Makers of small tractors need a belt-driven permanent magnet alternator, with its own rectifier and regulator, that charges a 12 V battery and feeds working lamps. Field dust wears out brushes, and owners do little servicing, so only belts and bearings may need attention. A second belt, at the rear, drives an accessory.

The alternator sits under the bonnet in open, dusty air, away from water jets. The engine's metal is the battery's negative. The voltage control must be exchangeable with the alternator on the engine. If the battery cable opens while running, nothing may be damaged. The cable's lug must not be able to swing into the accessory belt.

We expect 30,000 a year and aim at a factory cost of €70. We are a mid-sized maker of engine electrics with foundry, moulding, machining, winding, press, welding and finishing shops. Suppliers nearby forge, extrude, sinter, assemble electronics and stock standard parts.

| Item | Target or limit |
|---|---|
| Engine | 800 to 2,400 rpm; crank pulley 169 mm datum diameter |
| Output | 10 A at 800, 75 A at 1,500 engine rpm |
| Voltage | 13.5 to 14.8 V |
| Full output | In air of 45 °C |
| Overspeed | 20% without damage |
| Belts | ISO 4183 section A, centred 27.75 mm ahead of and 127 mm behind the front mounting face |
| Belt pull | 500 N front, 250 N rear, any directions; bearings 3,500 h |
| Vibration | 10 g |
| Pivot | Two feet, 71 mm inside, 108 mm outside, ±0.3; M12 bolt; bracket boss 30 mm across |
| Strap | M8 bolt; pivot and strap each 82 mm from the shaft, opposite |
| Battery cable | M6 ring lug |
| Size, mass | 210 × 185 × 140 mm, 3.2 kg |

## Design

**What the engine and belts ask**

1. **Pulley: 68 mm outside.** A section A belt runs where the groove is 11 mm wide, here at 61.5 mm diameter. The ratio is 169 / 61.5 = 2.75, so the shaft turns at 2,200 rpm at idle, 4,125 at the 75 A point and 6,600 at most. Overspeed is 7,920 rpm. An 80 mm pulley would idle at about 1,840 rpm, below the 1,900 at which this winding starts to charge.

2. **Design point: 83 A at 4,000 rpm.** That leaves a tenth over the 75 A. With an estimated 420 W of loss, torque is (14 × 83 + 420) / 419 rad/s = 3.8 N m.

**Getting the current out of a short core**

3. **Sixteen NdFeB magnets on the rotor's surface.** They are 3 mm thick, with 1 mm of non-magnetic gap, and give about 1.2 × 3/4 = 0.9 T. Ferrite is cheaper, but even 6 mm of it gives only 0.4 × 6/7 = 0.34 T. The 21 mm core would grow past 50 mm, and the machine from 186 mm to over the 210 mm limit.

4. **48 slots, one per pole and phase, in star.** Four conductors a slot make 32 turns a phase and an estimated 12.4 V at 4,000 rpm. Each conductor is eight 0.91 mm strands, 5.2 mm². More turns would charge from 1,200 rpm, but need a factor of 1.58. Reactance grows with the square of the turns, so the short-circuit current falls from about 92 to 58 A. An output of 75 A already needs 56 A a phase at 14 V, so we keep the turns low; the idle current that this costs stays open.

5. **A 304 steel sleeve, 0.3 mm thick, holds the magnets without help from the glue.** At 7,920 rpm each magnet pulls about 125 N. Sixteen of them give 16 × 125 / (2π × 0.3 × 21) = 51 MPa of hoop stress, and the sleeve's own mass adds 7. The running gap is 0.5 mm.

6. **Rotor sheets come from the middles of the stator sheets.** The rotor core is 66.2 mm across its ridges and the stator bore is 73 mm, so one strip yields both. The cost aim decides this. Six spokes, 1.5 mm wide, leave the rotor open for air.

**Regulating magnets that cannot be switched off**

7. **Three diodes and three thyristors.** A shunt regulator would short the winding whenever the battery is full: 3 × 92² × 0.015 Ω, about 380 W of heat for nothing. Thyristors simply stop conducting. The board feeds their gates below 14.2 V. Two thermistors, in the winding and on a thyristor, stop them when hot.

8. **The end wall is the thyristors' heat sink.** Their backs are at earth potential, so they screw straight onto milled seats without insulating pads. The diodes press into an insulated die-cast ring, which is the positive pole. Both stand in the incoming air. A rectifier behind the wall would need some 20 mm, and the accessory belt leaves less than 15 mm behind the wall's ribs.

9. **The board is potted in a finned case on the cup.** Two M4 screws and a plug free it. Inside the cup it would be simpler to wire but could not be changed on the engine.

**Holding two belts and one bracket**

10. **Two A380 castings clamp the stator core.** Spigots 2 mm deep centre it, and three M5 bolts pass 0.5 mm outside it. A barrel round the core would add metal and trap heat; here a 17 mm band is open to the air. At 30,000 a year, die casting pays. Both dies open and shut without slides, and holes across the pull are drilled.

11. **Bearings: 6203 in front, 6201 behind.** With the belts pulling opposite ways, the front bearing carries (500 × 120.25 + 250 × 34.5) / 83.5 = 823 N. At a 9.95 kN rating that is about 4,400 h at 6,600 rpm. The 6201 carries at most 573 N; at 7.28 kN it lasts about 5,200 h. The front bearing is clamped by a screwed retainer and locates the shaft. The rear one floats against a wave washer, and an O-ring keeps its outer ring from creeping.

12. **Shaft: C45, 17 mm in front and 12 mm behind.** The front belt bends it with 500 × 36.75 = 18.4 N m, or 38 MPa. At the rear, the 11.6 mm relief beside the bearing seat sees about 60 MPa when both belts pull the same way. Its notch and the wheel nut's preload still need a fatigue sum before release.

13. **Wheels.** The front pulley is cast iron, keyed to the shaft. The lighter-loaded rear wheel is two identical steel pressings, spot-welded back to back and driven by a flat.

14. **Fan.** One steel stamping with eleven blades sits between pulley and housing. It draws air in at the rear, over rectifier and winding, and out of the front windows.

**Making**

- Die cast A380: both housings, heat sink, regulator case; then seats, threads and most holes are machined.
- Stamped: both cores (60 sheets each), retainer, fan, wheel halves, copper star bar and straps.
- Turned: shaft, sand-cast pulley, spacers. The shaft's bearing seats are ground.
- Magnets: sintered, ground on both arcs, plated, and magnetised on the finished rotor.
- Insulation: aramid paper cut on steel-rule dies; BMC mouldings; a silicone grommet.
- Bought: bearings, semiconductors, thermistors, stud, key, connectors, lugs, washers and screws.

**Assembly**

1. Build and test the rectifier on the bench. Screw the board into its case, test and pot it.
2. Line, wind and wedge the stator; solder the star bar; lace and varnish.
3. Press the rotor core on the shaft; add magnets, sleeve, rear bearing and locating ring.
4. Fit front bearing and retainer.
5. Put wave washer, O-ring and rectifier into the rear housing; screw down the thyristors and supports; fit grommet and stud shroud.
6. Seat the stator and screw its lugs down through its bore.
7. Guide the rotor in with a fixture that resists the magnets. Add the front housing, align the feet with a pin, and tighten the bolts.
8. Add spacer, key, fan, pulley and rear wheel. Plug in the regulator last.

**Check against the brief**

- Engine: met; 2,200 to 6,600 rpm at the shaft.
- Output: 89 A at 4,000 rpm is estimated, to be tested. Idle misses by estimate: up to 17 A into a low battery, but 10 A leaves only 15.9 − 1.7 (semiconductors) − 1.0 (winding) = 13.2 V. Turns or core length must change, as a higher ratio would need an even smaller pulley.
- Voltage: to be tested; set at 14.2 V.
- Full output at 45 °C: to be tested; estimated to hold to 50 °C.
- Overspeed: sleeve 58 MPa by calculation, against a proof stress of about 205; the whole rotor, with its fan, is to be spin tested.
- Belts: groove size and planes met, 13 mm wide at 34°. The datum diameters, 61.5 and 51.5 mm, are below the 75 mm usual for section A, so belt life is to be tested, and the wheels must grow unless a belt maker rates a belt for them. With 75 mm in front the shaft would idle at only 1,800 rpm, so turns or core length must then grow further.
- Belt pull and bearing life: life met by calculation, about 4,400 h at top speed; the castings' strength under both pulls is to be tested.
- Vibration: to be tested.
- Pivot: 71 and 108 mm nominal, and 0.5 mm clear of the boss, which the bolt's play can use up, so the lugs beside it must be trimmed; ±0.3 is to be gauged, since two castings and the core add up.
- Strap: met; 9 mm hole, 82 mm from the shaft.
- Battery cable: M6 stud met; a keyed shroud keeps the lug pointing away from the wheel. If the rear belt leaves on the stud's side, its clearance to the cable is to be tested, and a cable clip added.
- Size: met; 186 × 164 × 126 mm.
- Mass: to be weighed; the pieces add up to an estimated 2.9 kg, within a tenth of the limit. The 2.5 kg specified must be corrected.
- Regulator exchange: met.
- Open battery cable: to be tested; firing stops and a suppressor takes the surge, whose energy must first be worked out for it and the board's 3 A fuse.
- Brushes: met; there are none.
- Dust: to be tested; if it clogs the 2.8 mm inlet slots, they must be widened.
- Cost: not costed, so the €70 is open until parts and labour are added up. Shared sheets, simple dies and the pressed wheel serve it.

Still open: the winding runs at 62 / 5.2 = 11.9 A/mm², which depends on good airflow. Thyristor junctions reach an estimated 140 °C of their 150 °C limit; the end wall's cooling must be worked out. Charging will not start into a battery flatter than about 8 to 10 V; the buyer must be asked, or the board fed from the winding.

design.py (build123d, millimetres) builds the pieces and their assembly, and ends with product, the parts list, where each made piece names the folder of its shop programs. Its other words: bodies: what moves as one, the first standing still; joins: how the copies of a body hold; joints: a tree, each at 0 in the pose drawn; order: each copy with the way it comes from, and how far; show: about six seconds of the product at work; stands: false if it is held, hung or bolted down; mounted: what a wall, door or bench holds; in_place: wound, tied or threaded where it sits; carries: the load of its use; yearly: how many are made in a year; spec: the ratings, loads, sizes and flows of such a product; tools: tool points with their payload; harnesses: wires and cables with their ends, holds and runs, cut to length. Part 1 of 3:

FILE: design.py
"""Belt-driven permanent magnet alternator, 12 V, 1 kW, with its own rectifier-regulator and a second wheel at the rear."""

import math

from build123d import *


# Pieces on the shaft's axis are built along z. A station (_AT, _FRONT, _REAR) is measured rearward from the outer face
# of the front foot; angles are counter-clockwise as seen from the rear, with 90 on top.

# Rating: 83 A without a break in air of up to about 50 C (an estimate); thermistors in the winding and on a thyristor cut the output back when either is too hot.
# Belted 2.75 to 1 on an engine that runs from 800 to 2,400 rpm, it charges at idle and stays within its top speed of 6,600 rpm.
# The winding's reactance limits the current there to about 120 A. The battery's cable has the vehicle's switch and fuse.
VOLTS, WATTS, AMPS, RATED_RPM, RATED_TORQUE = 12, 1000, 83, 4000, 3.8  # torque in N m at the pulley
PHASES, PHASE_VOLTS, PHASE_AMPS = "UVW", 12.4, 62
BELT_PULL, WHEEL_PULL = 500, 250  # N, both strands, on the pulley and on the rear wheel

# Both housings
RIM_R, SPIGOT_D = 59, 113
BOLT_CIRCLE_R = 59.5
BOLT_ANGLES = (90, 210, 330)
BOLT_D, BOLT_HOLE = 5, 5.5  # tightened to 4 N m
BOLT_LENGTH, BOLT_THREAD_DEPTH = 65, 16
FOOT_ANGLE, EAR_ANGLE, MOUNT_R = 330, 150, 82
FEET_INSIDE, FEET_OUTSIDE = 71, 108  # saddle mount on an M12 pivot bolt
FRONT_FOOT_WIDTH = 17
REAR_FOOT_WIDTH = FEET_OUTSIDE - FEET_INSIDE - FRONT_FOOT_WIDTH
FOOT_R, FOOT_FLANK, FOOT_PAD_R, PIVOT_HOLE = 11.5, 17, 9, 13
LUG_FLANK, FOOT_LUG_R, LUG_MOUTH_D = 15, 6.5, 8
DRAFT, CORE_DRAFT, STOCK, HOLE_CHAMFER = 1.5, 2, 0.5, 0.5

# Front housing
FACE_AT, FACE_R, FACE_ROUND = 0.7, 55.6, 1.8
FRONT_STEP_AT, FRONT_RIM_AT = 28, 33
FRONT_LUG_R, LUG_BLEND = 6.6, 3
FLUTE_AT, FLUTE_R, FLUTE_WIDTH, FOOT_FLUTE, EAR_FLUTE = 5.2, 51, 8, (6.5, 17), (-14, 14)  # inside the drum, from angle to angle
FRONT_FOOT_REAR, ARM_ROUND = 14.2, 1.2
ARM_WALL, ARM_FLOOR_AT = 3, 3.7  # round the pockets behind foot and ear
EAR_R, EAR_FLANK, EAR_HOLE = 9.5, 20.5, 9  # hole for an M8 strap bolt
EAR_FRONT, EAR_FACE_AT, EAR_REAR, EAR_BLEND = -1.3, 1.2, 11.5, 2
WINDOW_IN_R, WINDOW_OUT_R, WINDOW_CORNER = 24.5, 50, 4.5
SPOKES, SPOKE_WIDTH, SPOKE_REAR = len(BOLT_ANGLES), 21.5, 4.7
SPOKE_RIB, RETAINER_BOSS_R = (3, 9, 2), 4.5  # the rib's width, and its height at hub and drum
FRONT_ROOM_R = 54.6
FRONT_HUB_R, FRONT_LIP_BORE = 23, 28
RETAINER_CIRCLE_R, RETAINER_HOLE, RETAINER_T, RETAINER_BORE, RETAINER_R, RETAINER_EAR_R = 25.5, 4.5, 4, 35, 22, 5.5

# Rear housing
REAR_RIM_AT, REAR_END_AT, REAR_DRAFT, REAR_ROUND = 50, 101.5, 3, 3.5
REAR_LUG_R, REAR_LUG_END, LUG_MOUTH_DEPTH = 7, 71, 5
LUG_BACK = ((39, REAR_LUG_END + 5), (70, REAR_LUG_END - 2.5))  # radius and station at both ends of a lug's sloping back
REAR_FOOT_FRONT, REAR_BOSS_REAR, FOOT_RIB_AT, FOOT_RIB_T = FRONT_FOOT_WIDTH + FEET_INSIDE, 105.5, 90, 2.8
GUSSET_T, GUSSET_SLOPE, GUSSET_KNEE_R, POCKET_FLOOR_AT = 3.5, 39, 69, 97.8
GUSSET_TOE_R, GUSSET_FADE, GUSSET_BLEND = 60, 10, 8
REAR_ROOM_R, REAR_FLOOR_R, REAR_FLOOR_AT = 55.5, 54.5, 97.5
REAR_HUB_R, REAR_LIP_BORE = 19.8, 26
LUG_LEAD, LUG_LEAD_DEPTH, LUG_CORE, LUG_CORE_AT = (2.2, 1.5), 17.5, (3.6, 4.6), 73  # radii of the cored holes, front and rear
LAND_R, LAND_DRAFT, SCREW_PAD_R, SCREW_PAD_AT = 54.3, 1, 50.5, 70
VENT_R, VENT_PITCH, VENT_WIDTH, VENT_WEB, VENT_DRAFT = 39, 5.4, 2.8, 3, 3  # six rings of inlet slots, the fourth at this radius
END_RIB_T, END_RIB_HEIGHT, END_RIB_GAP = 1.9, 4.5, 21  # ribs between the slots make the end wall the thyristors' heat sink
VENT_RADII = [VENT_R + k * VENT_PITCH for k in range(-3, 3)]

# Stator: 48 slots, three phases in star
CORE_D, CORE_FRONT, CORE_LENGTH = SPIGOT_D - 0.05, 31, 21  # its ground, unpainted ends centre both housings, and the bolts draw them in
CORE_REAR = CORE_FRONT + CORE_LENGTH
GROOVES, GROOVE_WIDTH, GROOVE_DEPTH = 12, 6, 1.5
WELDS, WELD_ANGLE, WELD_WIDTH, WELD_DEPTH = 8, 8.5, 6, 1.1
BORE_D, SLOTS, TOOTH_WIDTH, SLOT_MOUTH, SHEET_T = 73, 48, 2.2, 1.3, 0.35
SLOT_TOP_R, SLOT_FLOOR_R = 39.8, 53  # the deep, narrow mouths add to the reactance
LINER_T, LINER_CUFF, WEDGE_T, WEDGE_WIDTH = 0.2, 1, 0.5, 3
END_TURN_TIERS = (48.8, 45.4, 42)  # mean radius of U, V and W
END_TURN_T, END_TURN_WIDTH, END_TURN_RISE, END_TURN_BEND, END_TURN_ROUND = 3.3, 5.2, 4.5, 4.5, 0.7
END_TURN_ROOT, END_TURN_SPREAD, FORK_WIDTH, FORK_DEPTH = 2, 11.4, 2.8, 2.2  # a bundle's width at the cuff and under the arches, and where it parts
END_TURN_HEIGHT = END_TURN_RISE + END_TURN_WIDTH
CROWN_AT = CORE_REAR + LINER_CUFF + END_TURN_HEIGHT
TIE_WIDTH, TIE_T, TIE_ANGLE = 1.6, 0.3, 15
PHASE_STEP = 2 * 360 / SLOTS  # 120 electrical degrees
SLOT_CONDUCTORS, STRANDS, WIRE_D = 4, 8, 0.91  # AWG 19; the copper fills half of a slot, and up to 0.62 of the end turns, which are pressed to shape
LEADS = (("U", -41, 28.5, "yellow"), ("V", -55, 31.5, "green"), ("W", -45, 24, "red"))  # phase, angle from its thyristor, length and sleeve
LEAD_RISE = 35  # the angle at which a lead leaves the end turn
STAR_ANGLE, STAR_TAILS, STUB_D, STUB_LENGTH = TIE_ANGLE + 180, (-11, 11, 0), 3.2, 2.2  # the tails of U, V and W stand at these angles from the star bar's middle
STAR_BAR, STAR_PAD = (9.6, 34, 1.2), (10, 37, 0.5)  # width, arc and thickness
PROBE_ANGLE, PROBE_SIZE = PHASE_STEP - 180 / SLOTS, (2.5, 2.5)  # the winding's thermistor, in a fork of phase V

# Rotor: sixteen surface magnets on a spoked, laminated core
POLES, MAGNET_T, MAGNET_WIDTH, MAGNET_CHAMFER = 16, 3, 11.3, 0.4
AIR_GAP, SLEEVE_T = 0.5, 0.3
BOND_UNDER, BOND_OVER, BOND_BESIDE = 0.08, 0.12, 0.15  # room round a magnet for its plating and the adhesive
SLEEVE_D = BORE_D - 2 * AIR_GAP
ROTOR_D = SLEEVE_D - 2 * (SLEEVE_T + BOND_OVER + MAGNET_T + BOND_UNDER)
ROTOR_YOKE, ROTOR_RIDGE, ROTOR_BOSS_D = 2.5, 0.6, 24.5
ROTOR_SPOKES, ROTOR_SPOKE_WIDTH, ROTOR_WINDOW_CORNER = 6, 1.5, 2
PRESS, LEAD_IN = 0.1, 0.5  # the core is pressed on a knurl

# Bearings: bore, outside, width
FRONT_BEARING, FRONT_RING_D, FRONT_BEARING_AT = (17, 40, 12), 24.4, 3  # 6203
REAR_BEARING, REAR_RING_D, REAR_BEARING_AT = (12, 32, 10), 18.4, 87.5  # 6201
RETAINER_AT = FRONT_BEARING_AT + FRONT_BEARING[2]
REAR_SPACER_AT = REAR_BEARING_AT + REAR_BEARING[2]
PRELOAD_WASHER = (25, 31.5, 0.4, 1.6)  # bore, outside, thickness and fitted height; the rear bearing floats against it as the shaft grows
REAR_HUB_AT, REAR_SEAT_END = REAR_BEARING_AT - 1, REAR_SPACER_AT + PRELOAD_WASHER[3]
O_RING, O_RING_GROOVE = (31.5, 1.5), (34.4, 2)  # bore and cord, diameter and width; it keeps the outer ring from creeping in the hot seat
O_RING_AT = REAR_BEARING_AT + REAR_BEARING[2] / 2
FRONT_HUB_END = RETAINER_AT - 0.2  # the retainer bears on the front bearing's outer ring

# Holes of the front housing that are cored and then drilled: radius, angle, diameter and both stations
MOUNT_HOLES = [(MOUNT_R, FOOT_ANGLE, PIVOT_HOLE, 0, FRONT_FOOT_WIDTH), (MOUNT_R, EAR_ANGLE, EAR_HOLE, EAR_FRONT, EAR_REAR)]
FRONT_HOLES = MOUNT_HOLES + [(RETAINER_CIRCLE_R, a, RETAINER_HOLE, FACE_AT, FRONT_HUB_END) for a in BOLT_ANGLES]

# Shaft
SHAFT_FRONT, NOSE_THREAD, NOSE_PITCH = -48, 16, 1.5
SEAT_FRONT, SHOULDER_AT, ROTOR_SEAT_D, COLLAR_D, NECK_D = -32.5, 26, 20, 22, 14
SLIP, RELIEF_WIDTH, RELIEF_DEPTH, RELIEF_ROUND = 0.05, 2, 0.2, 0.6  # reliefs DIN 509 E at the ground shoulders
REAR_SEAT_D = REAR_BEARING[0] + 0.01  # m5; the front bearing slides on and is clamped
SHAFT_REAR, TAIL_THREAD, TAIL_PITCH, TAIL_FLAT = 137.5, 10, 1.25, 5.1
KEY_WIDTH, KEY_HEIGHT, KEY_D, KEY_SEAT, KEY_AT = 4, 6.5, 16, 5, -23.7  # DIN 6888
KEY_CENTRE_R, KEYWAY_TO = FRONT_BEARING[0] / 2 - KEY_SEAT + KEY_D / 2, 10.3
KEY_SEAT_WIDTH = KEY_WIDTH - 0.02  # P9: the key is tapped into the shaft
CENTRE_D, CENTRE_MOUTH, CENTRE_DEPTH = 2, 4.25, 4.6  # DIN 332 A
SPACER_D, REAR_SPACER_D = 21.5, 18  # abutments of the bearings' inner rings

# Pulleys: ISO 4183 groove for an A (13 mm) belt
BELT_WIDTH, GROOVE_ANGLE, LIP_ROUND, ROOT_ROUND = 13, 34, 0.5, 0.8
PULLEY_D, PULLEY_FRONT, PULLEY_WIDTH, PULLEY_DEPTH = 68, -37.5, 19.5, 14
DISH_R, DISH_FLOOR_R, DISH_DEPTH, DISH_ROUND = 28, 19, 4, 6
PULLEY_HUB_D, REAR_DISH_DEPTH = 27, 5.5
WHEEL_D, WHEEL_AT = 58, 127
WHEEL_T, WHEEL_DEPTH, WHEEL_BEND, WHEEL_PLAY = 1.5, 12, 4.5, 0.25
FLAT_AT, TAIL_AT = WHEEL_AT - WHEEL_T - 1, WHEEL_AT + WHEEL_T - 0.5

# Fan: the first blade stands at y = BLADE_OFFSET and runs along x
BLADES, FAN_D, FAN_T, FAN_AT, FAN_ANGLE = 11, 96, 1, -16.5, 20.5
BLADE_OFFSET, BLADE_TIP, BLADE_HEIGHT, BLADE_BEND = 31.3, 36.8, 12.5, 4  # the bend's outer radius
HEEL_ROOT, HEEL_FOOT, HEEL_TOP, HEEL_ROUND = 15, 1.5, 20, 4
PETAL_ANGLE, PETAL_ROUND, NOTCH_R, NOTCH_ARC, NOTCH_ROUND = 35.5, 1.2, 30, 7, 1.5
BEAD_ALONG, BEAD_FROM, BEAD_R, BEAD_CREST, BEAD_FLANK, BEAD_HEIGHT = 24, 22, 2.8, 2.2, 1.2, 0.4
BLADE_PITCH, PETAL_EDGE = 360 / BLADES, BLADE_OFFSET - BLADE_BEND

# Regulator: x across, y rearward from its middle, z outward from the shaft's axis
REG_ANGLE, REG_AT = 32, 75.5
FINS, FIN_PITCH, FIN_T, FIN_TOP, FIN_ROOT = 7, 5.2, 1.9, 81.5, 77.5
FIN_HALF, MIDDLE_FIN_HALF, FIN_LEAN, FIN_CORNER, FIN_ROUND, FIN_FILLET = 25, 24, 3, 1.5, 0.7, 0.8
CASE_HALF, CASE_BASE, GROOVE_LEAN, GROOVE_CORNER, GROOVE_END = 22.3, 44, 11, 2, 56.5
FLANGE_HALF, FLANGE_CORNER_X, FLANGE_REACH, FLANGE_TIP_HALF = 18.5, 27.2, 34.5, 6
FLANGE_LIP, FLANGE_ROUND, FLANGE_FILLET = 1.8, 0.4, 0.5
FLANGE_R, FLANGE_PAD_HALF, FLANGE_SCREW_ANGLE = 62, 5.6, 28.5
PAD_D, PAD_TOP, PAD_PITCH, PAD_Y = 5.6, 81.8, 14.6, -11
BOARD_SCREW_X, BOARD_SCREW_Y, BOARD_SCREW_SEAT = 10.8, 2 * FIN_PITCH, 78.5
LAMP_SEAT, FLANGE_SEAT, FLANGE_SPOT_D = 75, FLANGE_R - 0.3, 8.5
FLANGE_HOLE, BOARD_SCREW_HOLE, LAMP_HOLE, SCREW_GAP_R, LAMP_GAP_R = 4.5, 3.4, 3.1, 3.1, 2
CEILING, ROOM_HALF_X, ROOM_HALF_Y, ROOM_LEAN = 75, 20.2, 14.5, 5
LAMP_RECESS_D, LAMP_RECESS_DEPTH, LAMP_PITCH, LAMP_LEAD_HOLE = 4, 1, 2.54, 0.9
BOARD_SIZE, BOARD_CORNER, BOARD_T = (39, 28), 2, 1
STANDOFF_BODY, STANDOFF_SPIGOT, STANDOFF_HOLE = (6, 3), (4.2, 1.4), 4.4  # diameter and length
BOARD_FACE = CEILING - STANDOFF_BODY[1] - BOARD_T
HEADER_X, HEADER_Y, HEADER_SIZE = 15.6, -1.75, (6.6, 17.7)  # the six-way header, in the board's axes; its mouth stands out of the potting
HEADER_PINS, HEADER_PITCH, HEADER_HOLE, HEADER_TAIL = 6, 2.5, 0.95, (2.2, 1.5)  # the tail is a pin, soldered and cropped, behind the board
WIRES_X, WIRES_Y = 5, 9  # where its leads pass the grommet
PORT_D, PORT_Y, PORT_FLOOR, POTTING_LEVEL = 19, 3, 50, 67.5  # the port in the rear housing lets their plug through
GROMMET_T, GROMMET_LIP, GROMMET_SQUEEZE, GROMMET_BORE, GROMMET_SLIT = 3, 1, 0.6, 3.4, 0.5
BOARD_SCREW_XS = (-BOARD_SCREW_X, BOARD_SCREW_X)

# Rectifier, in the air that enters the rear housing. One phase lies behind each bolt: its thyristor on the housing's floor and, beside the driver's way
# to that one's screw, its diode in the heat sink and its terminal. The output stud and two supports stand between the phases.
PHASE_ANGLES, STUD_ANGLE, SUPPORT_ANGLES, FEED_ANGLE = BOLT_ANGLES, 150, (30, 270), 60
THYRISTOR_BODY, THYRISTOR_HEAD, THYRISTOR_HOLE = (21, 15.9, 5), 6.15, 3.6  # TO-247
PIN_PITCH, PIN_WIDTH, PIN_T, PIN_LEVEL, PIN_REACH, CATHODE_TOP, GATE_TOP = 5.45, 1.2, 0.6, 2.4, 21.8, 15.5, 7  # its leads, as bent
THYRISTOR_R, THYRISTOR_AT, THYRISTOR_SPOKE = VENT_RADII[1], REAR_FLOOR_AT - 0.8, 19
SEAT_WIDTH, SEAT_OUT_R, SEAT_CUT, SEAT_CUT_R = 18, 44.2, (27, 28, 8.2), 21.4  # a thyristor's seat, the milled field round it and where that begins
SENSOR_RING, SENSOR_BARREL, SENSOR_REACH = (3.2, 7, 0.5), (3.6, 2.6, 4.5), 8.7  # the thermistor's lug, its barrel, and the way to its leads
SINK_AT, SINK_T, SINK_R, SINK_WIDTH, SINK_SLOT, SINK_DRAFT, SINK_GATE = 77, 10, VENT_R, 18.2, 3.2, 2.5, 7
SINK_REAR, FEED_R = SINK_AT + SINK_T, SINK_R + VENT_PITCH
DIODE_LAND_R, STUD_LAND_R, SUPPORT_LAND_R, FEED_LAND = 9, 8.2, 7.5, 6  # the metal that the slots leave round each hole
DIODE_SEAT, DIODE_DEPTH = 12.7, 2  # for half-inch press-fit diodes
DIODE_CAN, DIODE_CAP, DIODE_STEM = (12.78, 4.2), (10.5, 7.7), (1.3, 12.5)  # diameter and height
STRAP_Y, TERMINAL_X, DIODE_X, DRIVER_WAY = 8.5, 22.5, 38, 7.6  # across and along a thyristor's radius, and the notch before its screw
TERMINAL_HOLE, TERMINAL_INSERT = 4.3, (4, 6.4, 6)  # the insert's thread, outside and length
BLOCK_T, BLOCK_IN_R, BLOCK_OUT_R, BLOCK_BOSS_D, BLOCK_LOBE_R, BLOCK_EAR_R = 2, 18.4, 31, 10.4, 10.5, 7
PEG_D, PEG_HEIGHT, PEG_SPOT, PEG_LOBE_R = 3.2, 3.5, (16.3, 5.2), 4.5  # a peg on each side of a ring lug keeps it from turning
STRAP_T, STRAP_WIDTH, STRAP_LEG, STRAP_HOLE, STRAP_CORNER = 1.2, 9.6, 17.5, 1.5, 4
STRAP_AT, LEG_X = SINK_AT - BLOCK_T, THYRISTOR_R + PIN_REACH
SOCKET_ANGLE, SOCKET_R, SOCKET_BODY, SOCKET_RIM, SOCKET_BARB = 35, 24.5, (6.8, 7.9, 16.9), 1.2, 0.5  # for the winding's thermistor
RING_LUG, FEED_LUG = (4.3, 10, 1.2, 17, (4.5, 7, 8)), (3.2, 5.5, 0.7, 9.8, (1.7, 3.2, 5))  # hole, width, thickness, reach, and the barrel's bore, outside and length
RING_LUG_ANGLE, FEED_LUG_ANGLE = -78, -100  # from the radius
STUD_D, STUD_LENGTH, STUD_THREAD, STUD_SQUARE = 6, 40, 34, 6.4  # M6 stud for a ring lug
SUPPORT_HOLE, SUPPORT_BUSH, SUPPORT_SPIGOT = 9, (6.2, 2 * BLOCK_EAR_R, 2.2), 4.8  # the bush's bore, outside and length
SUPPORT_BOSS = (5.5, REAR_FLOOR_AT - SINK_REAR - SUPPORT_BUSH[2])  # radius and height
SUPPORT_SLEEVE = (4.2, 6, 15)  # it bears the support screw, tightened to 1.5 N m; only a wave washer presses on the mouldings
EAR_SPRING, EAR_SPRING_GAP = (6.4, 12, 0.5), SUPPORT_SLEEVE[2] - SUPPORT_BUSH[2] - SINK_T - BLOCK_T
BUSH_BORE, BUSH_D, BUSH_FLANGE, BUSH_SQUARE, BUSH_CORNER = 6.2, 14, 1.5, 9.6, 2  # the stud's bushes
SHROUD_SLOT, SHROUD_WALL, SHROUD_HEIGHT, SHROUD_REACH = 15, 2, 9, 12  # it keeps the battery's lug pointing away from the rear wheel

# Parts on the control board, in its own axes: the sensing stage on the left, the driver below, and a row for each gate beside the header
PACKAGES = {"R0805": (3, 1.5, 0.8), "C0805": (3, 1.5, 1.2), "F1206": (4.1, 1.8, 1.3), "R1210": (4.1, 2.7, 1.3), "R2512": (7.2, 3.4, 1.3),
            "SOD-123": (4.3, 1.9, 1.7), "SOT-23": (3.4, 3, 1.2), "SMC": (9.4, 6.3, 2.7), "TO-252": (12.8, 6.8, 2.7)}  # length, width and height over the solder
GATE_YS, STEERING_X, LIMITER_X, SENSE_X, ZENER_X, OVER_Y, DRIVE_Y, LOCKOUT_Y = (4.25, 0.15, -3.95), 9.2, 2.9, -16.7, -13.5, -6.5, -9.1, -5.2
BOARD_PARTS = {  # package, x, y and angle
    "F1": ("F1206", HEADER_X, 10.2, 90), "D4": ("SMC", -5.2, 3, 270), "C2": ("C0805", SENSE_X, 4.4, 0),
    "R1": ("R0805", SENSE_X, 2.2, 0), "C1": ("C0805", SENSE_X, 0, 0), "R2": ("R0805", -13.1, 2.2, 0),
    "D5": ("SOD-123", ZENER_X, -1.4, 90), "R3": ("R0805", ZENER_X, -5.6, 270), "R4": ("R0805", SENSE_X, OVER_Y, 0),
    "R11": ("R0805", -9.5, -3, 0), "R12": ("R0805", -11.3, DRIVE_Y, 90), "R13": ("R0805", ZENER_X, DRIVE_Y, 90),
    "Q1": ("SOT-23", -7.1, DRIVE_Y, 0), "R5": ("R0805", -4.1, -10, 90), "D8": ("SOD-123", -1.85, -9.6, 90), "Q2": ("TO-252", 5.1, -9.6, 0),
    "R6": ("R0805", -2.75, LOCKOUT_Y, 180), "D7": ("SOD-123", -6.9, LOCKOUT_Y, 180), "R7": ("R1210", 4.8, 9.3, 90),
    **{f"D{k + 1}": ("SOD-123", STEERING_X, y, 180) for k, y in enumerate(GATE_YS)},
    **{f"R{k + 8}": ("R2512", LIMITER_X, y, 0) for k, y in enumerate(GATE_YS)},
}

# Nuts: thread, across flats, height; cross-recessed screws: thread, length, and the head's diameter, height and crown
PULLEY_NUT, WHEEL_NUT, STUD_NUT, SEAT_NUT = (NOSE_THREAD, 24, 8), (TAIL_THREAD, 16, 5), (STUD_D, 10, 5.2), (STUD_D, 10, 3)
RETAINER_SCREW, FLANGE_SCREW, BOARD_SCREW = (4, 20, 8, 3.1, 1.7), (4, 12, 7, 2.6, 0.8), (3, 8, 5.6, 2.4, 1.3)
SUPPORT_SCREW, TAB_SCREW, FEED_SCREW = (4, 25, 8, 3.1, 1.7), (3, 12, 5.6, 2.4, 1.3), BOARD_SCREW
BOLT_HEAD = (8, 3.5)
BOLT_HEAD_ANGLE, PULLEY_NUT_ANGLE, WASHER_GAP_ANGLE = 25, 53, 75
TERMINAL_SCREW = (4, 10, 7, 3)  # socket screw: thread, length, head's diameter and key

# Plain washers, and spring washers as pressed flat: bore, outside, thickness
FLANGE_WASHER, SUPPORT_WASHER, TAB_WASHER, LUG_WASHER, STUD_WASHER = (4.3, 8, 0.5), (4.3, 12, 1), (3.2, 7, 0.6), (4.3, 9, 1), (6.4, 14, 1.5)
SPRING_WASHERS = {3: (3.1, 5.6, 1), 4: (4.1, 7, 1), 5: (5.1, 8.8, 1.2), 6: (6.1, 11.8, 1.6), 10: (10.2, 18.1, 2.2), 16: (16.2, 24.4, 3.5)}
INNER_BUSH_AT = SINK_REAR + STUD_WASHER[2] + STUD_NUT[2]

LOW = (Align.CENTER, Align.CENTER, Align.MIN)
HIGH = (Align.CENTER, Align.CENTER, Align.MAX)
FORWARD = Rot(180, 0, 0)


def tan(degrees):
    return math.tan(math.radians(degrees))


def polar(radius, angle):
    return radius * math.cos(math.radians(angle)), radius * math.sin(math.radians(angle))


def across(station, angle=0):
    """The plane square to the shaft at a station, with its x toward the angle."""
    return Plane((0, 0, station), x_dir=(*polar(1, angle), 0), z_dir=(0, 0, 1))


def along(angle):
    """The plane through the shaft's axis: x is the radius toward the angle, y the station."""
    return Plane((0, 0, 0), x_dir=(*polar(1, angle), 0), z_dir=(*polar(1, angle - 90), 0))


def outward(angle, station):
    """The plane whose z points out from the shaft's axis and whose y points rearward."""
    return Plane((0, 0, station), x_dir=(*polar(1, angle + 90), 0), z_dir=(*polar(1, angle), 0))


def rear_radius(station):
    """The outside of the rear housing's cup."""
    return RIM_R - (station - REAR_RIM_AT) * tan(REAR_DRAFT)


def outline(corners, plane=Plane.XZ):
    """A closed sketch through corners (x, y); a third number rounds that corner."""
    with BuildSketch(plane) as sketch:
        area = sum(a[0] * b[1] - a[1] * b[0] for a, b in zip(corners, corners[1:] + corners[:1]))
        Polygon(*[c[:2] for c in (corners if area > 0 else corners[::-1])], align=None)
        for x, y, radius in (c for c in corners if len(c) == 3):
            fillet(sketch.vertices().sort_by_distance((x, y, 0))[0], radius)
    return sketch.sketch


def symmetric(corners):
    """The corners of a right half, followed by those of its mirror image."""
    return corners + [(-x, *rest) for x, *rest in reversed(corners)]


def arm(reach, radius, flank, angle=0, start=40):
    """A lug, foot or ear: a round end at reach from the axis, and straight flanks that spread toward the axis."""
    dx, dy = polar(radius, 90 - flank)
    root = dy + (reach + dx - start) * tan(flank)
    with BuildSketch(across(0, angle)) as sketch:
        with BuildLine():
            Polyline((reach + dx, dy), (start, root), (start, -root), (reach + dx, -dy))
            ThreePointArc((reach + dx, -dy), (reach + radius, 0), (reach + dx, dy))
        make_face()
    return sketch.sketch


def curved_slot(radius, middle, arc, width):
    """A round-ended slot about the shaft's axis."""
    with BuildSketch() as sketch:
        with BuildLine(mode=Mode.PRIVATE):
            path = CenterArc((0, 0), radius, middle - arc / 2, arc)
        SlotArc(path, width)
    return sketch.sketch


def drafted(sketch, amount, taper):
    """A prism from each face of the sketch, whose walls lean in by taper as they leave it."""
    prisms = []
    for face in sketch.faces():
        pull = face.normal_at() * math.copysign(1, amount)
        with BuildPart() as prism:
            extrude(face, amount)
            draft([f for f in prism.faces() if abs(f.normal_at().dot(pull)) < 0.5], Plane(face.center(), z_dir=pull), taper)
        prisms.append(prism.part)
    return prisms


def pocket_core(sketch, amount):
    """The steel that forms a pocket, from its floor, with draft and a rounded edge."""
    with BuildPart() as part:
        add(drafted(sketch, amount, -CORE_DRAFT))
        fillet(faces_at(part, sketch.vertices()[0].Z).edges(), 0.8)
    return part.part


def rib(start, end, width, start_height, end_height):
    """A cast rib along x, with draft, a rounded crest that may slope, and fillets at its root."""
    top = start_height + 1
    flank = [(width / 2 + 1.5, -0.5), (width / 2 + 1.5, 0), (width / 2, 0, 1), (width / 2 - top * tan(3), top)]
    with BuildPart() as part:
        extrude(outline(symmetric(flank), Plane.YZ.offset(start)), end - start)
        split(bisect_by=Plane((start, 0, start_height), z_dir=(start_height - end_height, 0, end - start)), keep=Keep.BOTTOM)
        fillet(part.faces().sort_by(Axis.Z)[-1].edges().sort_by(SortBy.LENGTH)[-2:], 0.8)
    return part.part


def cast_boss(radius, height):
    """A round boss with draft and a fillet at its root."""
    root = radius + height * tan(3)
    with BuildPart() as part:
        revolve(outline([(0, -0.5), (root + 1.1, -0.5), (root + 1.1, 0), (root, 0, 1), (radius, height), (0, height)], along(180)))
    return part.part


def ring(bore, outside, length):
    with BuildPart() as part:
        Cylinder(outside / 2, length, align=LOW)
        Hole(bore / 2)
    return part.part


def sharp_corners(face):
    """The vertices at which a face's outline has a kink."""
    edges = face.outer_wire().order_edges()
    return [face.vertices().sort_by_distance(b @ 0)[0] for a, b in zip(edges[-1:] + edges[:-1], edges) if (a % 1).get_angle(b % 0) > 1]


def faces_at(part, z):
    return part.faces().filter_by(Plane.XY).filter_by_position(Axis.Z, z - 0.01, z + 0.01)


# ---------------------------------------------------------------- housings


def drum_flutes():
    """They thin the drum's wall from within where foot and ear meet it."""
    with BuildSketch(across(FLUTE_AT)) as flutes:
        for angle, side, (start, end) in ((FOOT_ANGLE, -1, FOOT_FLUTE), (FOOT_ANGLE, 1, FOOT_FLUTE), (EAR_ANGLE, 1, EAR_FLUTE)):
            add(curved_slot(FLUTE_R, angle + side * (start + end) / 2, end - start, FLUTE_WIDTH))
    return pocket_core(flutes.sketch, FRONT_RIM_AT - FLUTE_AT)


def front_casting():
    seat_r, lip_r = FRONT_BEARING[1] / 2 - STOCK, FRONT_LIP_BORE / 2 - STOCK
    with BuildPart() as part:
        # Drum with its bolt lugs and pivot foot
        with BuildSketch(across(FACE_AT), mode=Mode.PRIVATE) as face:
            Circle(FACE_R)
            add([arm(BOLT_CIRCLE_R, FRONT_LUG_R, LUG_FLANK, a) for a in BOLT_ANGLES if a != FOOT_ANGLE])
            add(arm(MOUNT_R, FOOT_R, FOOT_FLANK, FOOT_ANGLE))
            fillet([v for v in face.edges().filter_by(GeomType.LINE).vertices() if math.hypot(v.X, v.Y) < FACE_R + 0.1], LUG_BLEND)
        add(drafted(face.sketch, FRONT_RIM_AT - FACE_AT, -DRAFT))
        fillet(faces_at(part, FACE_AT).edges(), FACE_ROUND)

        # The adjusting ear stands a little behind the drum's face
        with BuildPart(mode=Mode.PRIVATE) as ear:
            add(drafted(across(EAR_FACE_AT, EAR_ANGLE) * arm(MOUNT_R, EAR_R, EAR_FLANK), FRONT_RIM_AT - EAR_FACE_AT, -DRAFT))
            fillet(faces_at(ear, EAR_FACE_AT).edges(), FACE_ROUND)
        add(ear.part)
        fillet([e for e in part.edges(Select.NEW) if e.center().Z < FRONT_STEP_AT], EAR_BLEND)

        # Behind the foot and the ear only a pad as high as the rim is left
        for angle, station in ((FOOT_ANGLE, FRONT_FOOT_REAR), (EAR_ANGLE, EAR_REAR)):
            with BuildSketch(across(FRONT_RIM_AT, angle), mode=Mode.PRIVATE) as behind:
                with Locations((MOUNT_R - FOOT_R, 0)):
                    Rectangle(RIM_R, RIM_R)
                Circle(RIM_R, mode=Mode.SUBTRACT)
                if angle in BOLT_ANGLES:
                    add(arm(BOLT_CIRCLE_R, FOOT_LUG_R, LUG_FLANK), mode=Mode.SUBTRACT)
                    fillet([v for v in behind.vertices() if abs(math.hypot(v.X, v.Y) - RIM_R) < 0.1 and abs(v.Y) < 15], 2.5)
            with BuildPart(mode=Mode.PRIVATE) as relief:
                add(drafted(behind.sketch, station - FRONT_RIM_AT, 1))
                fillet([e for e in faces_at(relief, station).edges() if math.hypot((e @ 0.5).X, (e @ 0.5).Y) < RIM_R + 10], 1.5)
            add(relief.part, mode=Mode.SUBTRACT)
            arm_back = faces_at(part, station).sort_by_distance((*polar(MOUNT_R, angle), station))[0]
            fillet([e for e in arm_back.edges() if max(math.hypot(v.X, v.Y) for v in e.vertices()) > MOUNT_R - 5], ARM_ROUND)

        # Rim round the stator's spigot
        step_r = RIM_R - (FRONT_RIM_AT - FRONT_STEP_AT) * tan(DRAFT)
        revolve(outline([(FACE_R, FRONT_STEP_AT - 5), (FACE_R + 0.9, FRONT_STEP_AT - 1.2, 1.5), (step_r, FRONT_STEP_AT, 1.5), (RIM_R, FRONT_RIM_AT),
                         (FACE_R, FRONT_RIM_AT)], along(FOOT_ANGLE)))

        # The pivot's inner pad; pockets keep the walls of foot and ear even
        with Locations(across(FRONT_FOOT_REAR, FOOT_ANGLE) * Pos(MOUNT_R, 0)):
            add(cast_boss(FOOT_PAD_R, FRONT_FOOT_WIDTH - FRONT_FOOT_REAR))
        for angle, radius, flank, boss, station in ((FOOT_ANGLE, FOOT_R, FOOT_FLANK, FOOT_PAD_R + 0.9, FRONT_FOOT_REAR), (EAR_ANGLE, EAR_R, EAR_FLANK, EAR_R - 1, EAR_REAR)):
            with BuildSketch(across(ARM_FLOOR_AT, angle), mode=Mode.PRIVATE) as pocket:
                add(arm(MOUNT_R, radius - ARM_WALL, flank))
                Circle(RIM_R + 0.8, mode=Mode.SUBTRACT)
                with Locations((MOUNT_R, 0)):
                    Circle(boss, mode=Mode.SUBTRACT)
                if angle in BOLT_ANGLES:
                    with Locations((BOLT_CIRCLE_R, 0)):
                        Circle(FOOT_LUG_R + 0.8, mode=Mode.SUBTRACT)
                fillet([v for v in pocket.vertices() if abs(v.Y) > 1], 1.8)
            add(pocket_core(pocket.sketch, station + 2 - ARM_FLOOR_AT), mode=Mode.SUBTRACT)

        # Bosses of the pivot and the strap bolt
        with Locations(across(0, FOOT_ANGLE) * Pos(MOUNT_R, 0)):
            Cone(FOOT_R - 0.6, FOOT_R - 0.1, 3, align=LOW)
        fillet(faces_at(part, 0).edges(), 0.4)
        with Locations(across(EAR_FRONT, EAR_ANGLE) * Pos(MOUNT_R, 0)):
            Cone(EAR_R - 0.3, EAR_R - 0.1, 5, align=LOW)
        fillet(faces_at(part, EAR_FRONT).edges(), 0.6)

        # Room for the end turns, round the bearing hub
        revolve(outline([
            (0, 0), (lip_r - 0.2, 0), (lip_r, FRONT_BEARING_AT + STOCK), (seat_r - 0.3, FRONT_BEARING_AT + STOCK, 0.8), (seat_r + 0.2, FRONT_HUB_END),
            (FRONT_HUB_R, FRONT_HUB_END, 1), (FRONT_HUB_R + 0.5, SPOKE_REAR), (FRONT_ROOM_R - 1, SPOKE_REAR, 2), (FRONT_ROOM_R, FRONT_RIM_AT),
            (0, FRONT_RIM_AT)]), mode=Mode.SUBTRACT)
        add(drum_flutes(), mode=Mode.SUBTRACT)

        # Three air windows between the spokes
        with BuildSketch(across(FACE_AT, BOLT_ANGLES[0])) as windows:
            Circle(WINDOW_OUT_R)
            Circle(WINDOW_IN_R, mode=Mode.SUBTRACT)
            with PolarLocations(FACE_R / 2, SPOKES):
                Rectangle(FACE_R, SPOKE_WIDTH, mode=Mode.SUBTRACT)
            fillet(windows.vertices(), WINDOW_CORNER)
        extrude(amount=SPOKE_REAR, taper=3, mode=Mode.SUBTRACT)
        fillet(faces_at(part, FACE_AT).sort_by(SortBy.AREA)[-1].inner_wires().sort_by(SortBy.LENGTH)[-3:].edges(), 1.2)

        # A rib and a retainer screw's boss behind each spoke
        for angle in BOLT_ANGLES:
            with Locations(across(SPOKE_REAR, angle)):
                add(rib(RETAINER_CIRCLE_R, FRONT_ROOM_R, *SPOKE_RIB))
            with Locations(across(SPOKE_REAR, angle) * Pos(RETAINER_CIRCLE_R, 0)):
                add(cast_boss(RETAINER_BOSS_R, FRONT_HUB_END - SPOKE_REAR))

        # Cored holes; those of the bolts are cast to size and widen toward the rim
        with Locations(*[(*polar(BOLT_CIRCLE_R, a), FACE_AT) for a in BOLT_ANGLES]):
            Cone(BOLT_HOLE / 2, LUG_MOUTH_D / 2, FRONT_RIM_AT - FACE_AT, align=LOW, mode=Mode.SUBTRACT)
        for radius, angle, d, front, rear in FRONT_HOLES:
            with Locations((*polar(radius, angle), front)):
                Cone(d / 2 - 0.7, d / 2 - 0.25, rear - front, align=LOW, mode=Mode.SUBTRACT)
    return part.part


def seat_profile(d, mouth, floor):
    """A turned seat with its lead-in, as radius and station from the mouth to the floor."""
    return [(d / 2 + 0.4, mouth), (d / 2, mouth + math.copysign(0.6, floor - mouth)), (d / 2, floor)]


def make_front_housing():
    lip_r = FRONT_LIP_BORE / 2
    with BuildPart() as part:
        add(front_casting())

        # The stator's spigot and the bearing's seat
        revolve(outline([(0, FRONT_RIM_AT), *seat_profile(SPIGOT_D, FRONT_RIM_AT, CORE_FRONT), (0, CORE_FRONT)]), mode=Mode.SUBTRACT)
        revolve(outline([(0, FRONT_HUB_END), *seat_profile(FRONT_BEARING[1], FRONT_HUB_END, FRONT_BEARING_AT), (lip_r, FRONT_BEARING_AT), (lip_r, 0), (0, 0)]),
                mode=Mode.SUBTRACT)

        # Drilled holes; those of the mounting bolts have a lead-in
        for radius, angle, d, *_ in FRONT_HOLES:
            with Locations(polar(radius, angle)):
                Hole(d / 2)
        for *_, front, _ in MOUNT_HOLES:
            chamfer(faces_at(part, front)[0].inner_wires().edges(), HOLE_CHAMFER)
    return part.part


def rear_taper(front):
    """The outline of the rear cup with its pivot foot along x, from the end face forward to a station."""
    end_r = rear_radius(REAR_END_AT)
    with BuildSketch(across(REAR_END_AT)) as end:
        Circle(end_r)
        add(arm(MOUNT_R, FOOT_R, FOOT_FLANK))
        fillet([v for v in end.edges().filter_by(GeomType.LINE).vertices() if math.hypot(v.X, v.Y) < end_r + 0.1], 8)
    return drafted(end.sketch, front - REAR_END_AT, -REAR_DRAFT)


def rear_cup():
    """The cup with its three bolt lugs; in front of the foot, along x, wall and lug have their draft the other way."""
    length = POCKET_FLOOR_AT - REAR_RIM_AT
    with BuildPart() as part:
        with BuildSketch(across(REAR_RIM_AT), mode=Mode.PRIVATE) as rim:
            Circle(RIM_R + 0.1)
            add(arm(BOLT_CIRCLE_R, FOOT_LUG_R, LUG_FLANK))
            fillet([v for v in rim.edges().filter_by(GeomType.LINE).vertices() if math.hypot(v.X, v.Y) < RIM_R + 0.2], 2.5)
        add(drafted(rim.sketch, length, -0.7))
        with Locations((0, 0, POCKET_FLOOR_AT)):
            Cylinder(MOUNT_R - FOOT_R, 0.3, align=LOW)
        fillet(faces_at(part, POCKET_FLOOR_AT)[0].inner_wires().edges(), 1.5)
        add(rear_taper(REAR_RIM_AT), mode=Mode.INTERSECT)
        for angle in (a - FOOT_ANGLE for a in BOLT_ANGLES if a != FOOT_ANGLE):
            with BuildPart(mode=Mode.PRIVATE) as lug:
                add(drafted(across(REAR_RIM_AT, angle) * arm(BOLT_CIRCLE_R, REAR_LUG_R, LUG_FLANK), length, DRAFT))
                extrude(outline([*LUG_BACK, *[(r, REAR_END_AT) for r, _ in LUG_BACK[::-1]]], along(angle)), 15, both=True, mode=Mode.SUBTRACT)
                fillet([e for e in lug.faces().sort_by(Axis.Z)[-1].edges() if e.center().Z < REAR_LUG_END + 4], 2.5)
            add(lug.part)
        cone = part.faces().filter_by(GeomType.CONE).sort_by(SortBy.AREA)[-1]
        fillet([e for e in cone.edges() if REAR_RIM_AT + 1 < e.center().Z < POCKET_FLOOR_AT - 1 and e.center().X < 0], 2)
    return part.part


def gusset_edge(front):
    """Radius and station along the front of the foot's gussets, which grow out of the cup and level off clear of a bracket's boss of 31 across."""
    toe = REAR_FOOT_FRONT - (GUSSET_KNEE_R - GUSSET_TOE_R) * tan(GUSSET_SLOPE)
    return [(GUSSET_TOE_R - (toe - front) * tan(GUSSET_FADE), front), (GUSSET_TOE_R, toe, GUSSET_BLEND), (GUSSET_KNEE_R, REAR_FOOT_FRONT, GUSSET_BLEND)]


def rear_end():
    """The closed end of the cup with its pivot foot along x: a web with a gusset on each flank, and a boss."""
    front = REAR_LUG_END
    with BuildPart() as part:
        add(rear_taper(front))
        fillet(faces_at(part, REAR_END_AT).edges(), REAR_ROUND)
        revolve(outline([*gusset_edge(front), (100, REAR_FOOT_FRONT), (100, front)], along(180)), mode=Mode.SUBTRACT)
        flanks = [f for f in part.faces() if abs(f.normal_at().Z) < 0.1]
        fillet([e for f in flanks for e in f.edges() if e.bounding_box().max.Z < REAR_FOOT_FRONT + 0.1], ARM_ROUND)
        with BuildSketch(across(POCKET_FLOOR_AT), mode=Mode.PRIVATE) as pocket:
            add(arm(MOUNT_R, FOOT_R - GUSSET_T, FOOT_FLANK, start=50))
            with Locations((MOUNT_R, 0)):
                Circle(FOOT_R, mode=Mode.SUBTRACT)
            Circle(RIM_R - 0.2, mode=Mode.SUBTRACT)
            fillet(pocket.vertices().group_by(Axis.X)[-1], 2)
            fillet(pocket.vertices().group_by(Axis.X)[0], 2.5)
        add(pocket_core(pocket.sketch, front - POCKET_FLOOR_AT), mode=Mode.SUBTRACT)

        # Boss with a pad at its outer end
        with Locations((MOUNT_R, 0, POCKET_FLOOR_AT)):
            Cone(*[FOOT_R + (REAR_END_AT - z) * tan(REAR_DRAFT) for z in (POCKET_FLOOR_AT, REAR_BOSS_REAR)], REAR_BOSS_REAR - POCKET_FLOOR_AT, align=LOW, rotation=(0, 0, 180))
        fillet(faces_at(part, REAR_BOSS_REAR).edges(), 1.2)
        with Locations((MOUNT_R, 0, REAR_BOSS_REAR)):
            Cone(FOOT_PAD_R + 0.2, FOOT_PAD_R, FEET_OUTSIDE - REAR_BOSS_REAR, align=LOW)
    return part.part


def wall_pad(crest, length):
    """A thickening inside the rear cup's wall, along z."""
    with BuildPart() as part:
        with Locations((crest + 6, 0)):
            Cone(6, 6 + length * tan(DRAFT), length, align=LOW)
        Cylinder(REAR_ROOM_R + 0.2, length, align=LOW, rotation=(0, 0, 180), mode=Mode.INTERSECT)
    return part.part


def stator_land():
    """A flat inside the rear cup's wall, along x, that widens the stator's shoulder behind a bolt."""
    foot = LAND_R - (REAR_FLOOR_AT - CORE_REAR) * tan(LAND_DRAFT)
    with BuildPart() as part:
        extrude(outline([(LAND_R, CORE_REAR), (RIM_R, CORE_REAR), (RIM_R, REAR_FLOOR_AT), (foot, REAR_FLOOR_AT)]), RIM_R, both=True)
        Cylinder(REAR_ROOM_R + 0.2, REAR_FLOOR_AT, align=LOW, rotation=(0, 0, 180), mode=Mode.INTERSECT)
    return part.part


def slot_ring(radius, width, bridges):
    """Air slots along a circle. Bridges lists the angle and the width of metal between them; stud and supports each have a land or a web."""
    lands = [(STUD_ANGLE, STUD_LAND_R), *[(angle, SUPPORT_LAND_R) for angle in SUPPORT_ANGLES]]
    chords = [(angle, 2 * math.sqrt(max(r ** 2 - (radius - SINK_R) ** 2, (VENT_WEB / 2) ** 2))) for angle, r in lands]
    stops = sorted((angle, math.degrees((metal + width) / 2 / radius)) for angle, metal in bridges + chords)
    spans = [(a + past, a + (b - a) % 360 - short) for (a, past), (b, short) in zip(stops, stops[1:] + stops[:1])]
    return [curved_slot(radius, (start + end) / 2, end - start, width) for start, end in spans]

def end_ribs():
    """Cooling ribs on the outside of the end wall, which part at the stud and the supports."""
    root = END_RIB_T / 2 + END_RIB_HEIGHT * tan(VENT_DRAFT)
    section = symmetric([(root + 1, -0.5), (root + 1, 0), (root, 0, 0.8), (END_RIB_T / 2, END_RIB_HEIGHT)])
    with BuildPart() as part:
        for radius in VENT_RADII[:-1]:
            revolve(outline([(radius + VENT_PITCH / 2 + x, REAR_END_AT + z, *r) for x, z, *r in section], along(STUD_ANGLE)))
        with BuildSketch(*[across(REAR_END_AT, a) for a in (STUD_ANGLE, *SUPPORT_ANGLES)], mode=Mode.PRIVATE) as gaps:
            with Locations((VENT_R, 0)):
                Rectangle(8 * VENT_PITCH, END_RIB_GAP)
        add(pocket_core(gaps.sketch, END_RIB_HEIGHT + 1), mode=Mode.SUBTRACT)
    return part.part


def thyristor_seat():
    """A pad along x on the cup's floor, with stock for milling."""
    corners = [(REAR_HUB_R - 2.2, SEAT_WIDTH / 2), (SEAT_OUT_R, SEAT_WIDTH / 2, 1.5)]
    plan = outline(corners + [(x, -y, *r) for x, y, *r in corners[::-1]], across(REAR_FLOOR_AT))
    return drafted(plan, THYRISTOR_AT - STOCK - REAR_FLOOR_AT, 30)


def rear_casting():
    floor, seat_r, lip_r = REAR_FLOOR_AT, REAR_BEARING[1] / 2 - STOCK, REAR_LIP_BORE / 2 - STOCK
    with BuildPart() as part:
        with Locations(across(0, FOOT_ANGLE)):
            add([rear_cup(), rear_end()])

        # A short rib ties the pivot's boss to the bolt lug
        flank = [(FOOT_RIB_T / 2 + 0.4, POCKET_FLOOR_AT + 1), (FOOT_RIB_T / 2, FOOT_RIB_AT, 0.5)]
        extrude(outline(symmetric(flank), outward(FOOT_ANGLE, 0).offset(MOUNT_R - FOOT_PAD_R)), -FOOT_PAD_R)
        fillet(part.edges(Select.NEW), 0.6)

        # Room round the bearing hub
        revolve(outline([
            (0, REAR_RIM_AT), (REAR_ROOM_R, REAR_RIM_AT), (REAR_FLOOR_R, floor, 1.5), (REAR_HUB_R + 0.4, floor, 0.8), (REAR_HUB_R, REAR_HUB_AT, 1),
            (seat_r + 0.2, REAR_HUB_AT), (seat_r - 0.3, REAR_SEAT_END - STOCK, 0.8), (lip_r, REAR_SEAT_END - STOCK), (lip_r - 0.2, REAR_END_AT),
            (0, REAR_END_AT)]), mode=Mode.SUBTRACT)

        # Inside: lands behind the lugs, and pads for the regulator's screws
        with Locations(*[across(0, a) for a in BOLT_ANGLES]):
            add(stator_land())
        with Locations(*[across(SCREW_PAD_AT, REG_ANGLE + side * FLANGE_SCREW_ANGLE) for side in (-1, 1)]):
            add(wall_pad(SCREW_PAD_R, floor - SCREW_PAD_AT))

        # The end wall as a heat sink: seats within, ribs without, and inlet slots between the ribs
        with Locations(*[across(0, a) for a in PHASE_ANGLES]):
            add(thyristor_seat())
        add(end_ribs())
        spokes, pads = [(a, THYRISTOR_SPOKE) for a in PHASE_ANGLES], [(REG_ANGLE + side * FLANGE_SCREW_ANGLE, 9) for side in (-1, 1)]
        with BuildSketch(across(floor), mode=Mode.PRIVATE) as vents:
            for radius in VENT_RADII:
                add(slot_ring(radius, VENT_WIDTH, spokes + pads if radius == VENT_RADII[-1] else spokes))
        add(drafted(vents.sketch, REAR_END_AT + END_RIB_HEIGHT + 1 - floor, -VENT_DRAFT), mode=Mode.SUBTRACT)

        # A square hole for the output stud's bush, and the bosses of the support screws
        with BuildSketch(across(floor, STUD_ANGLE), mode=Mode.PRIVATE) as square:
            with Locations((SINK_R, 0)):
                RectangleRounded(BUSH_SQUARE + 0.1, BUSH_SQUARE + 0.1, BUSH_CORNER)
        add(drafted(square.sketch, REAR_END_AT - floor, -VENT_DRAFT), mode=Mode.SUBTRACT)
        with Locations(*[across(floor, a) * Pos(SINK_R, 0) * FORWARD for a in SUPPORT_ANGLES]):
            add(cast_boss(*SUPPORT_BOSS))
        with Locations(*[(*polar(SINK_R, a), REAR_END_AT) for a in SUPPORT_ANGLES]):
            Cone(1.6, 1.25, REAR_END_AT - floor + SUPPORT_BOSS[1], align=HIGH, mode=Mode.SUBTRACT)

        # Cored holes: the mouths and leads of the bolts' threads, the pivot's, and one from behind that keeps the long lug's wall even
        with Locations(*[(*polar(BOLT_CIRCLE_R, a), REAR_RIM_AT) for a in BOLT_ANGLES]):
            Cone(LUG_MOUTH_D / 2, LUG_MOUTH_D / 2 - 0.3, LUG_MOUTH_DEPTH, align=LOW, mode=Mode.SUBTRACT)
            Cone(*LUG_LEAD, LUG_LEAD_DEPTH, align=LOW, mode=Mode.SUBTRACT)
        with Locations((*polar(MOUNT_R, FOOT_ANGLE), REAR_FOOT_FRONT)):
            Cone(PIVOT_HOLE / 2 - 0.25, PIVOT_HOLE / 2 - 0.8, REAR_FOOT_WIDTH, align=LOW, mode=Mode.SUBTRACT)
        with Locations((*polar(BOLT_CIRCLE_R, FOOT_ANGLE), LUG_CORE_AT)):
            Cone(*LUG_CORE, REAR_END_AT - LUG_CORE_AT, align=LOW, mode=Mode.SUBTRACT)
    return part.part


def make_rear_housing():
    lip_r = REAR_LIP_BORE / 2
    with BuildPart() as part:
        add(rear_casting())

        # The stator's spigot and the bearing's seat
        revolve(outline([(0, REAR_RIM_AT), *seat_profile(SPIGOT_D, REAR_RIM_AT, CORE_REAR), (0, CORE_REAR)]), mode=Mode.SUBTRACT)
        revolve(outline([(0, REAR_HUB_AT), *seat_profile(REAR_BEARING[1], REAR_HUB_AT, REAR_SEAT_END), (lip_r, REAR_SEAT_END), (lip_r, REAR_END_AT), (0, REAR_END_AT)]),
                mode=Mode.SUBTRACT)
        with Locations((0, 0, O_RING_AT)):
            Cylinder(O_RING_GROOVE[0] / 2, O_RING_GROOVE[1], mode=Mode.SUBTRACT)

        # M5 for the through bolts, the pivot's hole, and M4 for the heat sink and the regulator
        with Locations(*[(*polar(BOLT_CIRCLE_R, a), REAR_RIM_AT) for a in BOLT_ANGLES]):
            Cylinder(BOLT_D / 2, BOLT_THREAD_DEPTH, align=LOW, mode=Mode.SUBTRACT)
        with Locations((*polar(MOUNT_R, FOOT_ANGLE), REAR_END_AT)):
            Hole(PIVOT_HOLE / 2)
        chamfer(faces_at(part, FEET_OUTSIDE)[0].inner_wires().edges(), HOLE_CHAMFER)
        with Locations(*[(*polar(SINK_R, a), REAR_END_AT) for a in SUPPORT_ANGLES]):
            Hole(SUPPORT_SCREW[0] / 2)
        with Locations(*[outward(REG_ANGLE + side * FLANGE_SCREW_ANGLE, REG_AT).offset(SCREW_PAD_R - 2.5) for side in (-1, 1)]):
            Cylinder(FLANGE_SCREW[0] / 2, FLANGE_SCREW[1], align=LOW, mode=Mode.SUBTRACT)

        # The thyristors' seats are milled flat and tapped M3
        with BuildSketch(*[across(THYRISTOR_AT, a) for a in PHASE_ANGLES]):
            with Locations((SEAT_CUT_R, 0)):
                RectangleRounded(*SEAT_CUT, align=(Align.MIN, Align.CENTER))
        extrude(amount=-2 * STOCK, mode=Mode.SUBTRACT)
        with Locations(*[(*polar(THYRISTOR_R, a), REAR_END_AT) for a in PHASE_ANGLES]):
            Hole(TAB_SCREW[0] / 2)

        # The port for the regulator's leads
        with Locations(outward(REG_ANGLE, REG_AT) * Pos(WIRES_X, PORT_Y, PORT_FLOOR)):
            Cylinder(PORT_D / 2, CEILING - PORT_FLOOR, align=LOW, mode=Mode.SUBTRACT)
    return part.part


def make_bearing_retainer():
    with BuildPart() as part:
        with BuildSketch() as plate:
            Circle(RETAINER_R)
            with PolarLocations(RETAINER_CIRCLE_R, SPOKES):
                Circle(RETAINER_EAR_R)
            fillet([v for v in plate.vertices() if abs(math.hypot(v.X, v.Y) - RETAINER_R) < 0.1], 4)
            Circle(RETAINER_BORE / 2, mode=Mode.SUBTRACT)
            with PolarLocations(RETAINER_CIRCLE_R, SPOKES):
                Circle(RETAINER_SCREW[0] / 2, mode=Mode.SUBTRACT)  # M4
        extrude(amount=RETAINER_T)
    return part.part


# ---------------------------------------------------------------- stator


def slot(start, inset=0):
    """A round-bottomed slot along x between parallel-sided teeth, from radius start outward, less an inset on its walls."""
    half = 180 / SLOTS
    sine = math.sin(math.radians(half))
    centre = (SLOT_FLOOR_R + TOOTH_WIDTH / 2) / (1 + sine)
    dx, dy = polar(SLOT_FLOOR_R - centre - inset, 90 + half)
    mouth = dy - (centre + dx - start) * tan(half)
    with BuildSketch() as sketch:
        with BuildLine():
            Polyline((centre + dx, dy), (start, mouth), (start, -mouth), (centre + dx, -dy))
            ThreePointArc((centre + dx, -dy), (SLOT_FLOOR_R - inset, 0), (centre + dx, dy))
        make_face()
    return sketch.sketch


def make_stator_core(stock=0):
    r, groove, weld = CORE_D / 2, GROOVE_WIDTH / 2, WELD_WIDTH / 2
    notch = outline([(r + 1, -groove - 0.6), (r - GROOVE_DEPTH, 1 - groove, 1), (r - GROOVE_DEPTH, groove - 1, 1), (r + 1, groove + 0.6)], Plane.XY)
    seam = outline([(r + 1, -weld - 0.7), (r - WELD_DEPTH - 0.3, 1 - weld, 0.7), (r + 0.1, 0, 1.5), (r - WELD_DEPTH - 0.3, weld - 1, 0.7), (r + 1, weld + 0.7)], Plane.XY)
    with BuildPart() as part:
        with BuildSketch():
            Circle(r + stock)
            Circle(BORE_D / 2, mode=Mode.SUBTRACT)
            with PolarLocations(0, SLOTS, 180 / SLOTS):
                add(slot(SLOT_TOP_R), mode=Mode.SUBTRACT)
            with PolarLocations(BORE_D / 2, SLOTS, 180 / SLOTS):
                Rectangle(3 * (SLOT_TOP_R - BORE_D / 2), SLOT_MOUTH, mode=Mode.SUBTRACT)
            with PolarLocations(0, GROOVES):
                add(notch, mode=Mode.SUBTRACT)
            with PolarLocations(0, WELDS, WELD_ANGLE):  # the stack is welded along a bead in each seam
                add(seam, mode=Mode.SUBTRACT)
        extrude(amount=CORE_LENGTH)
    return part.part


def make_slot_liner():
    with BuildPart() as part:
        with BuildSketch(across(-LINER_CUFF)):
            add(slot(SLOT_TOP_R + WEDGE_T))
            add(slot(SLOT_TOP_R, LINER_T), mode=Mode.SUBTRACT)
        extrude(amount=CORE_LENGTH + 2 * LINER_CUFF)
    return part.part
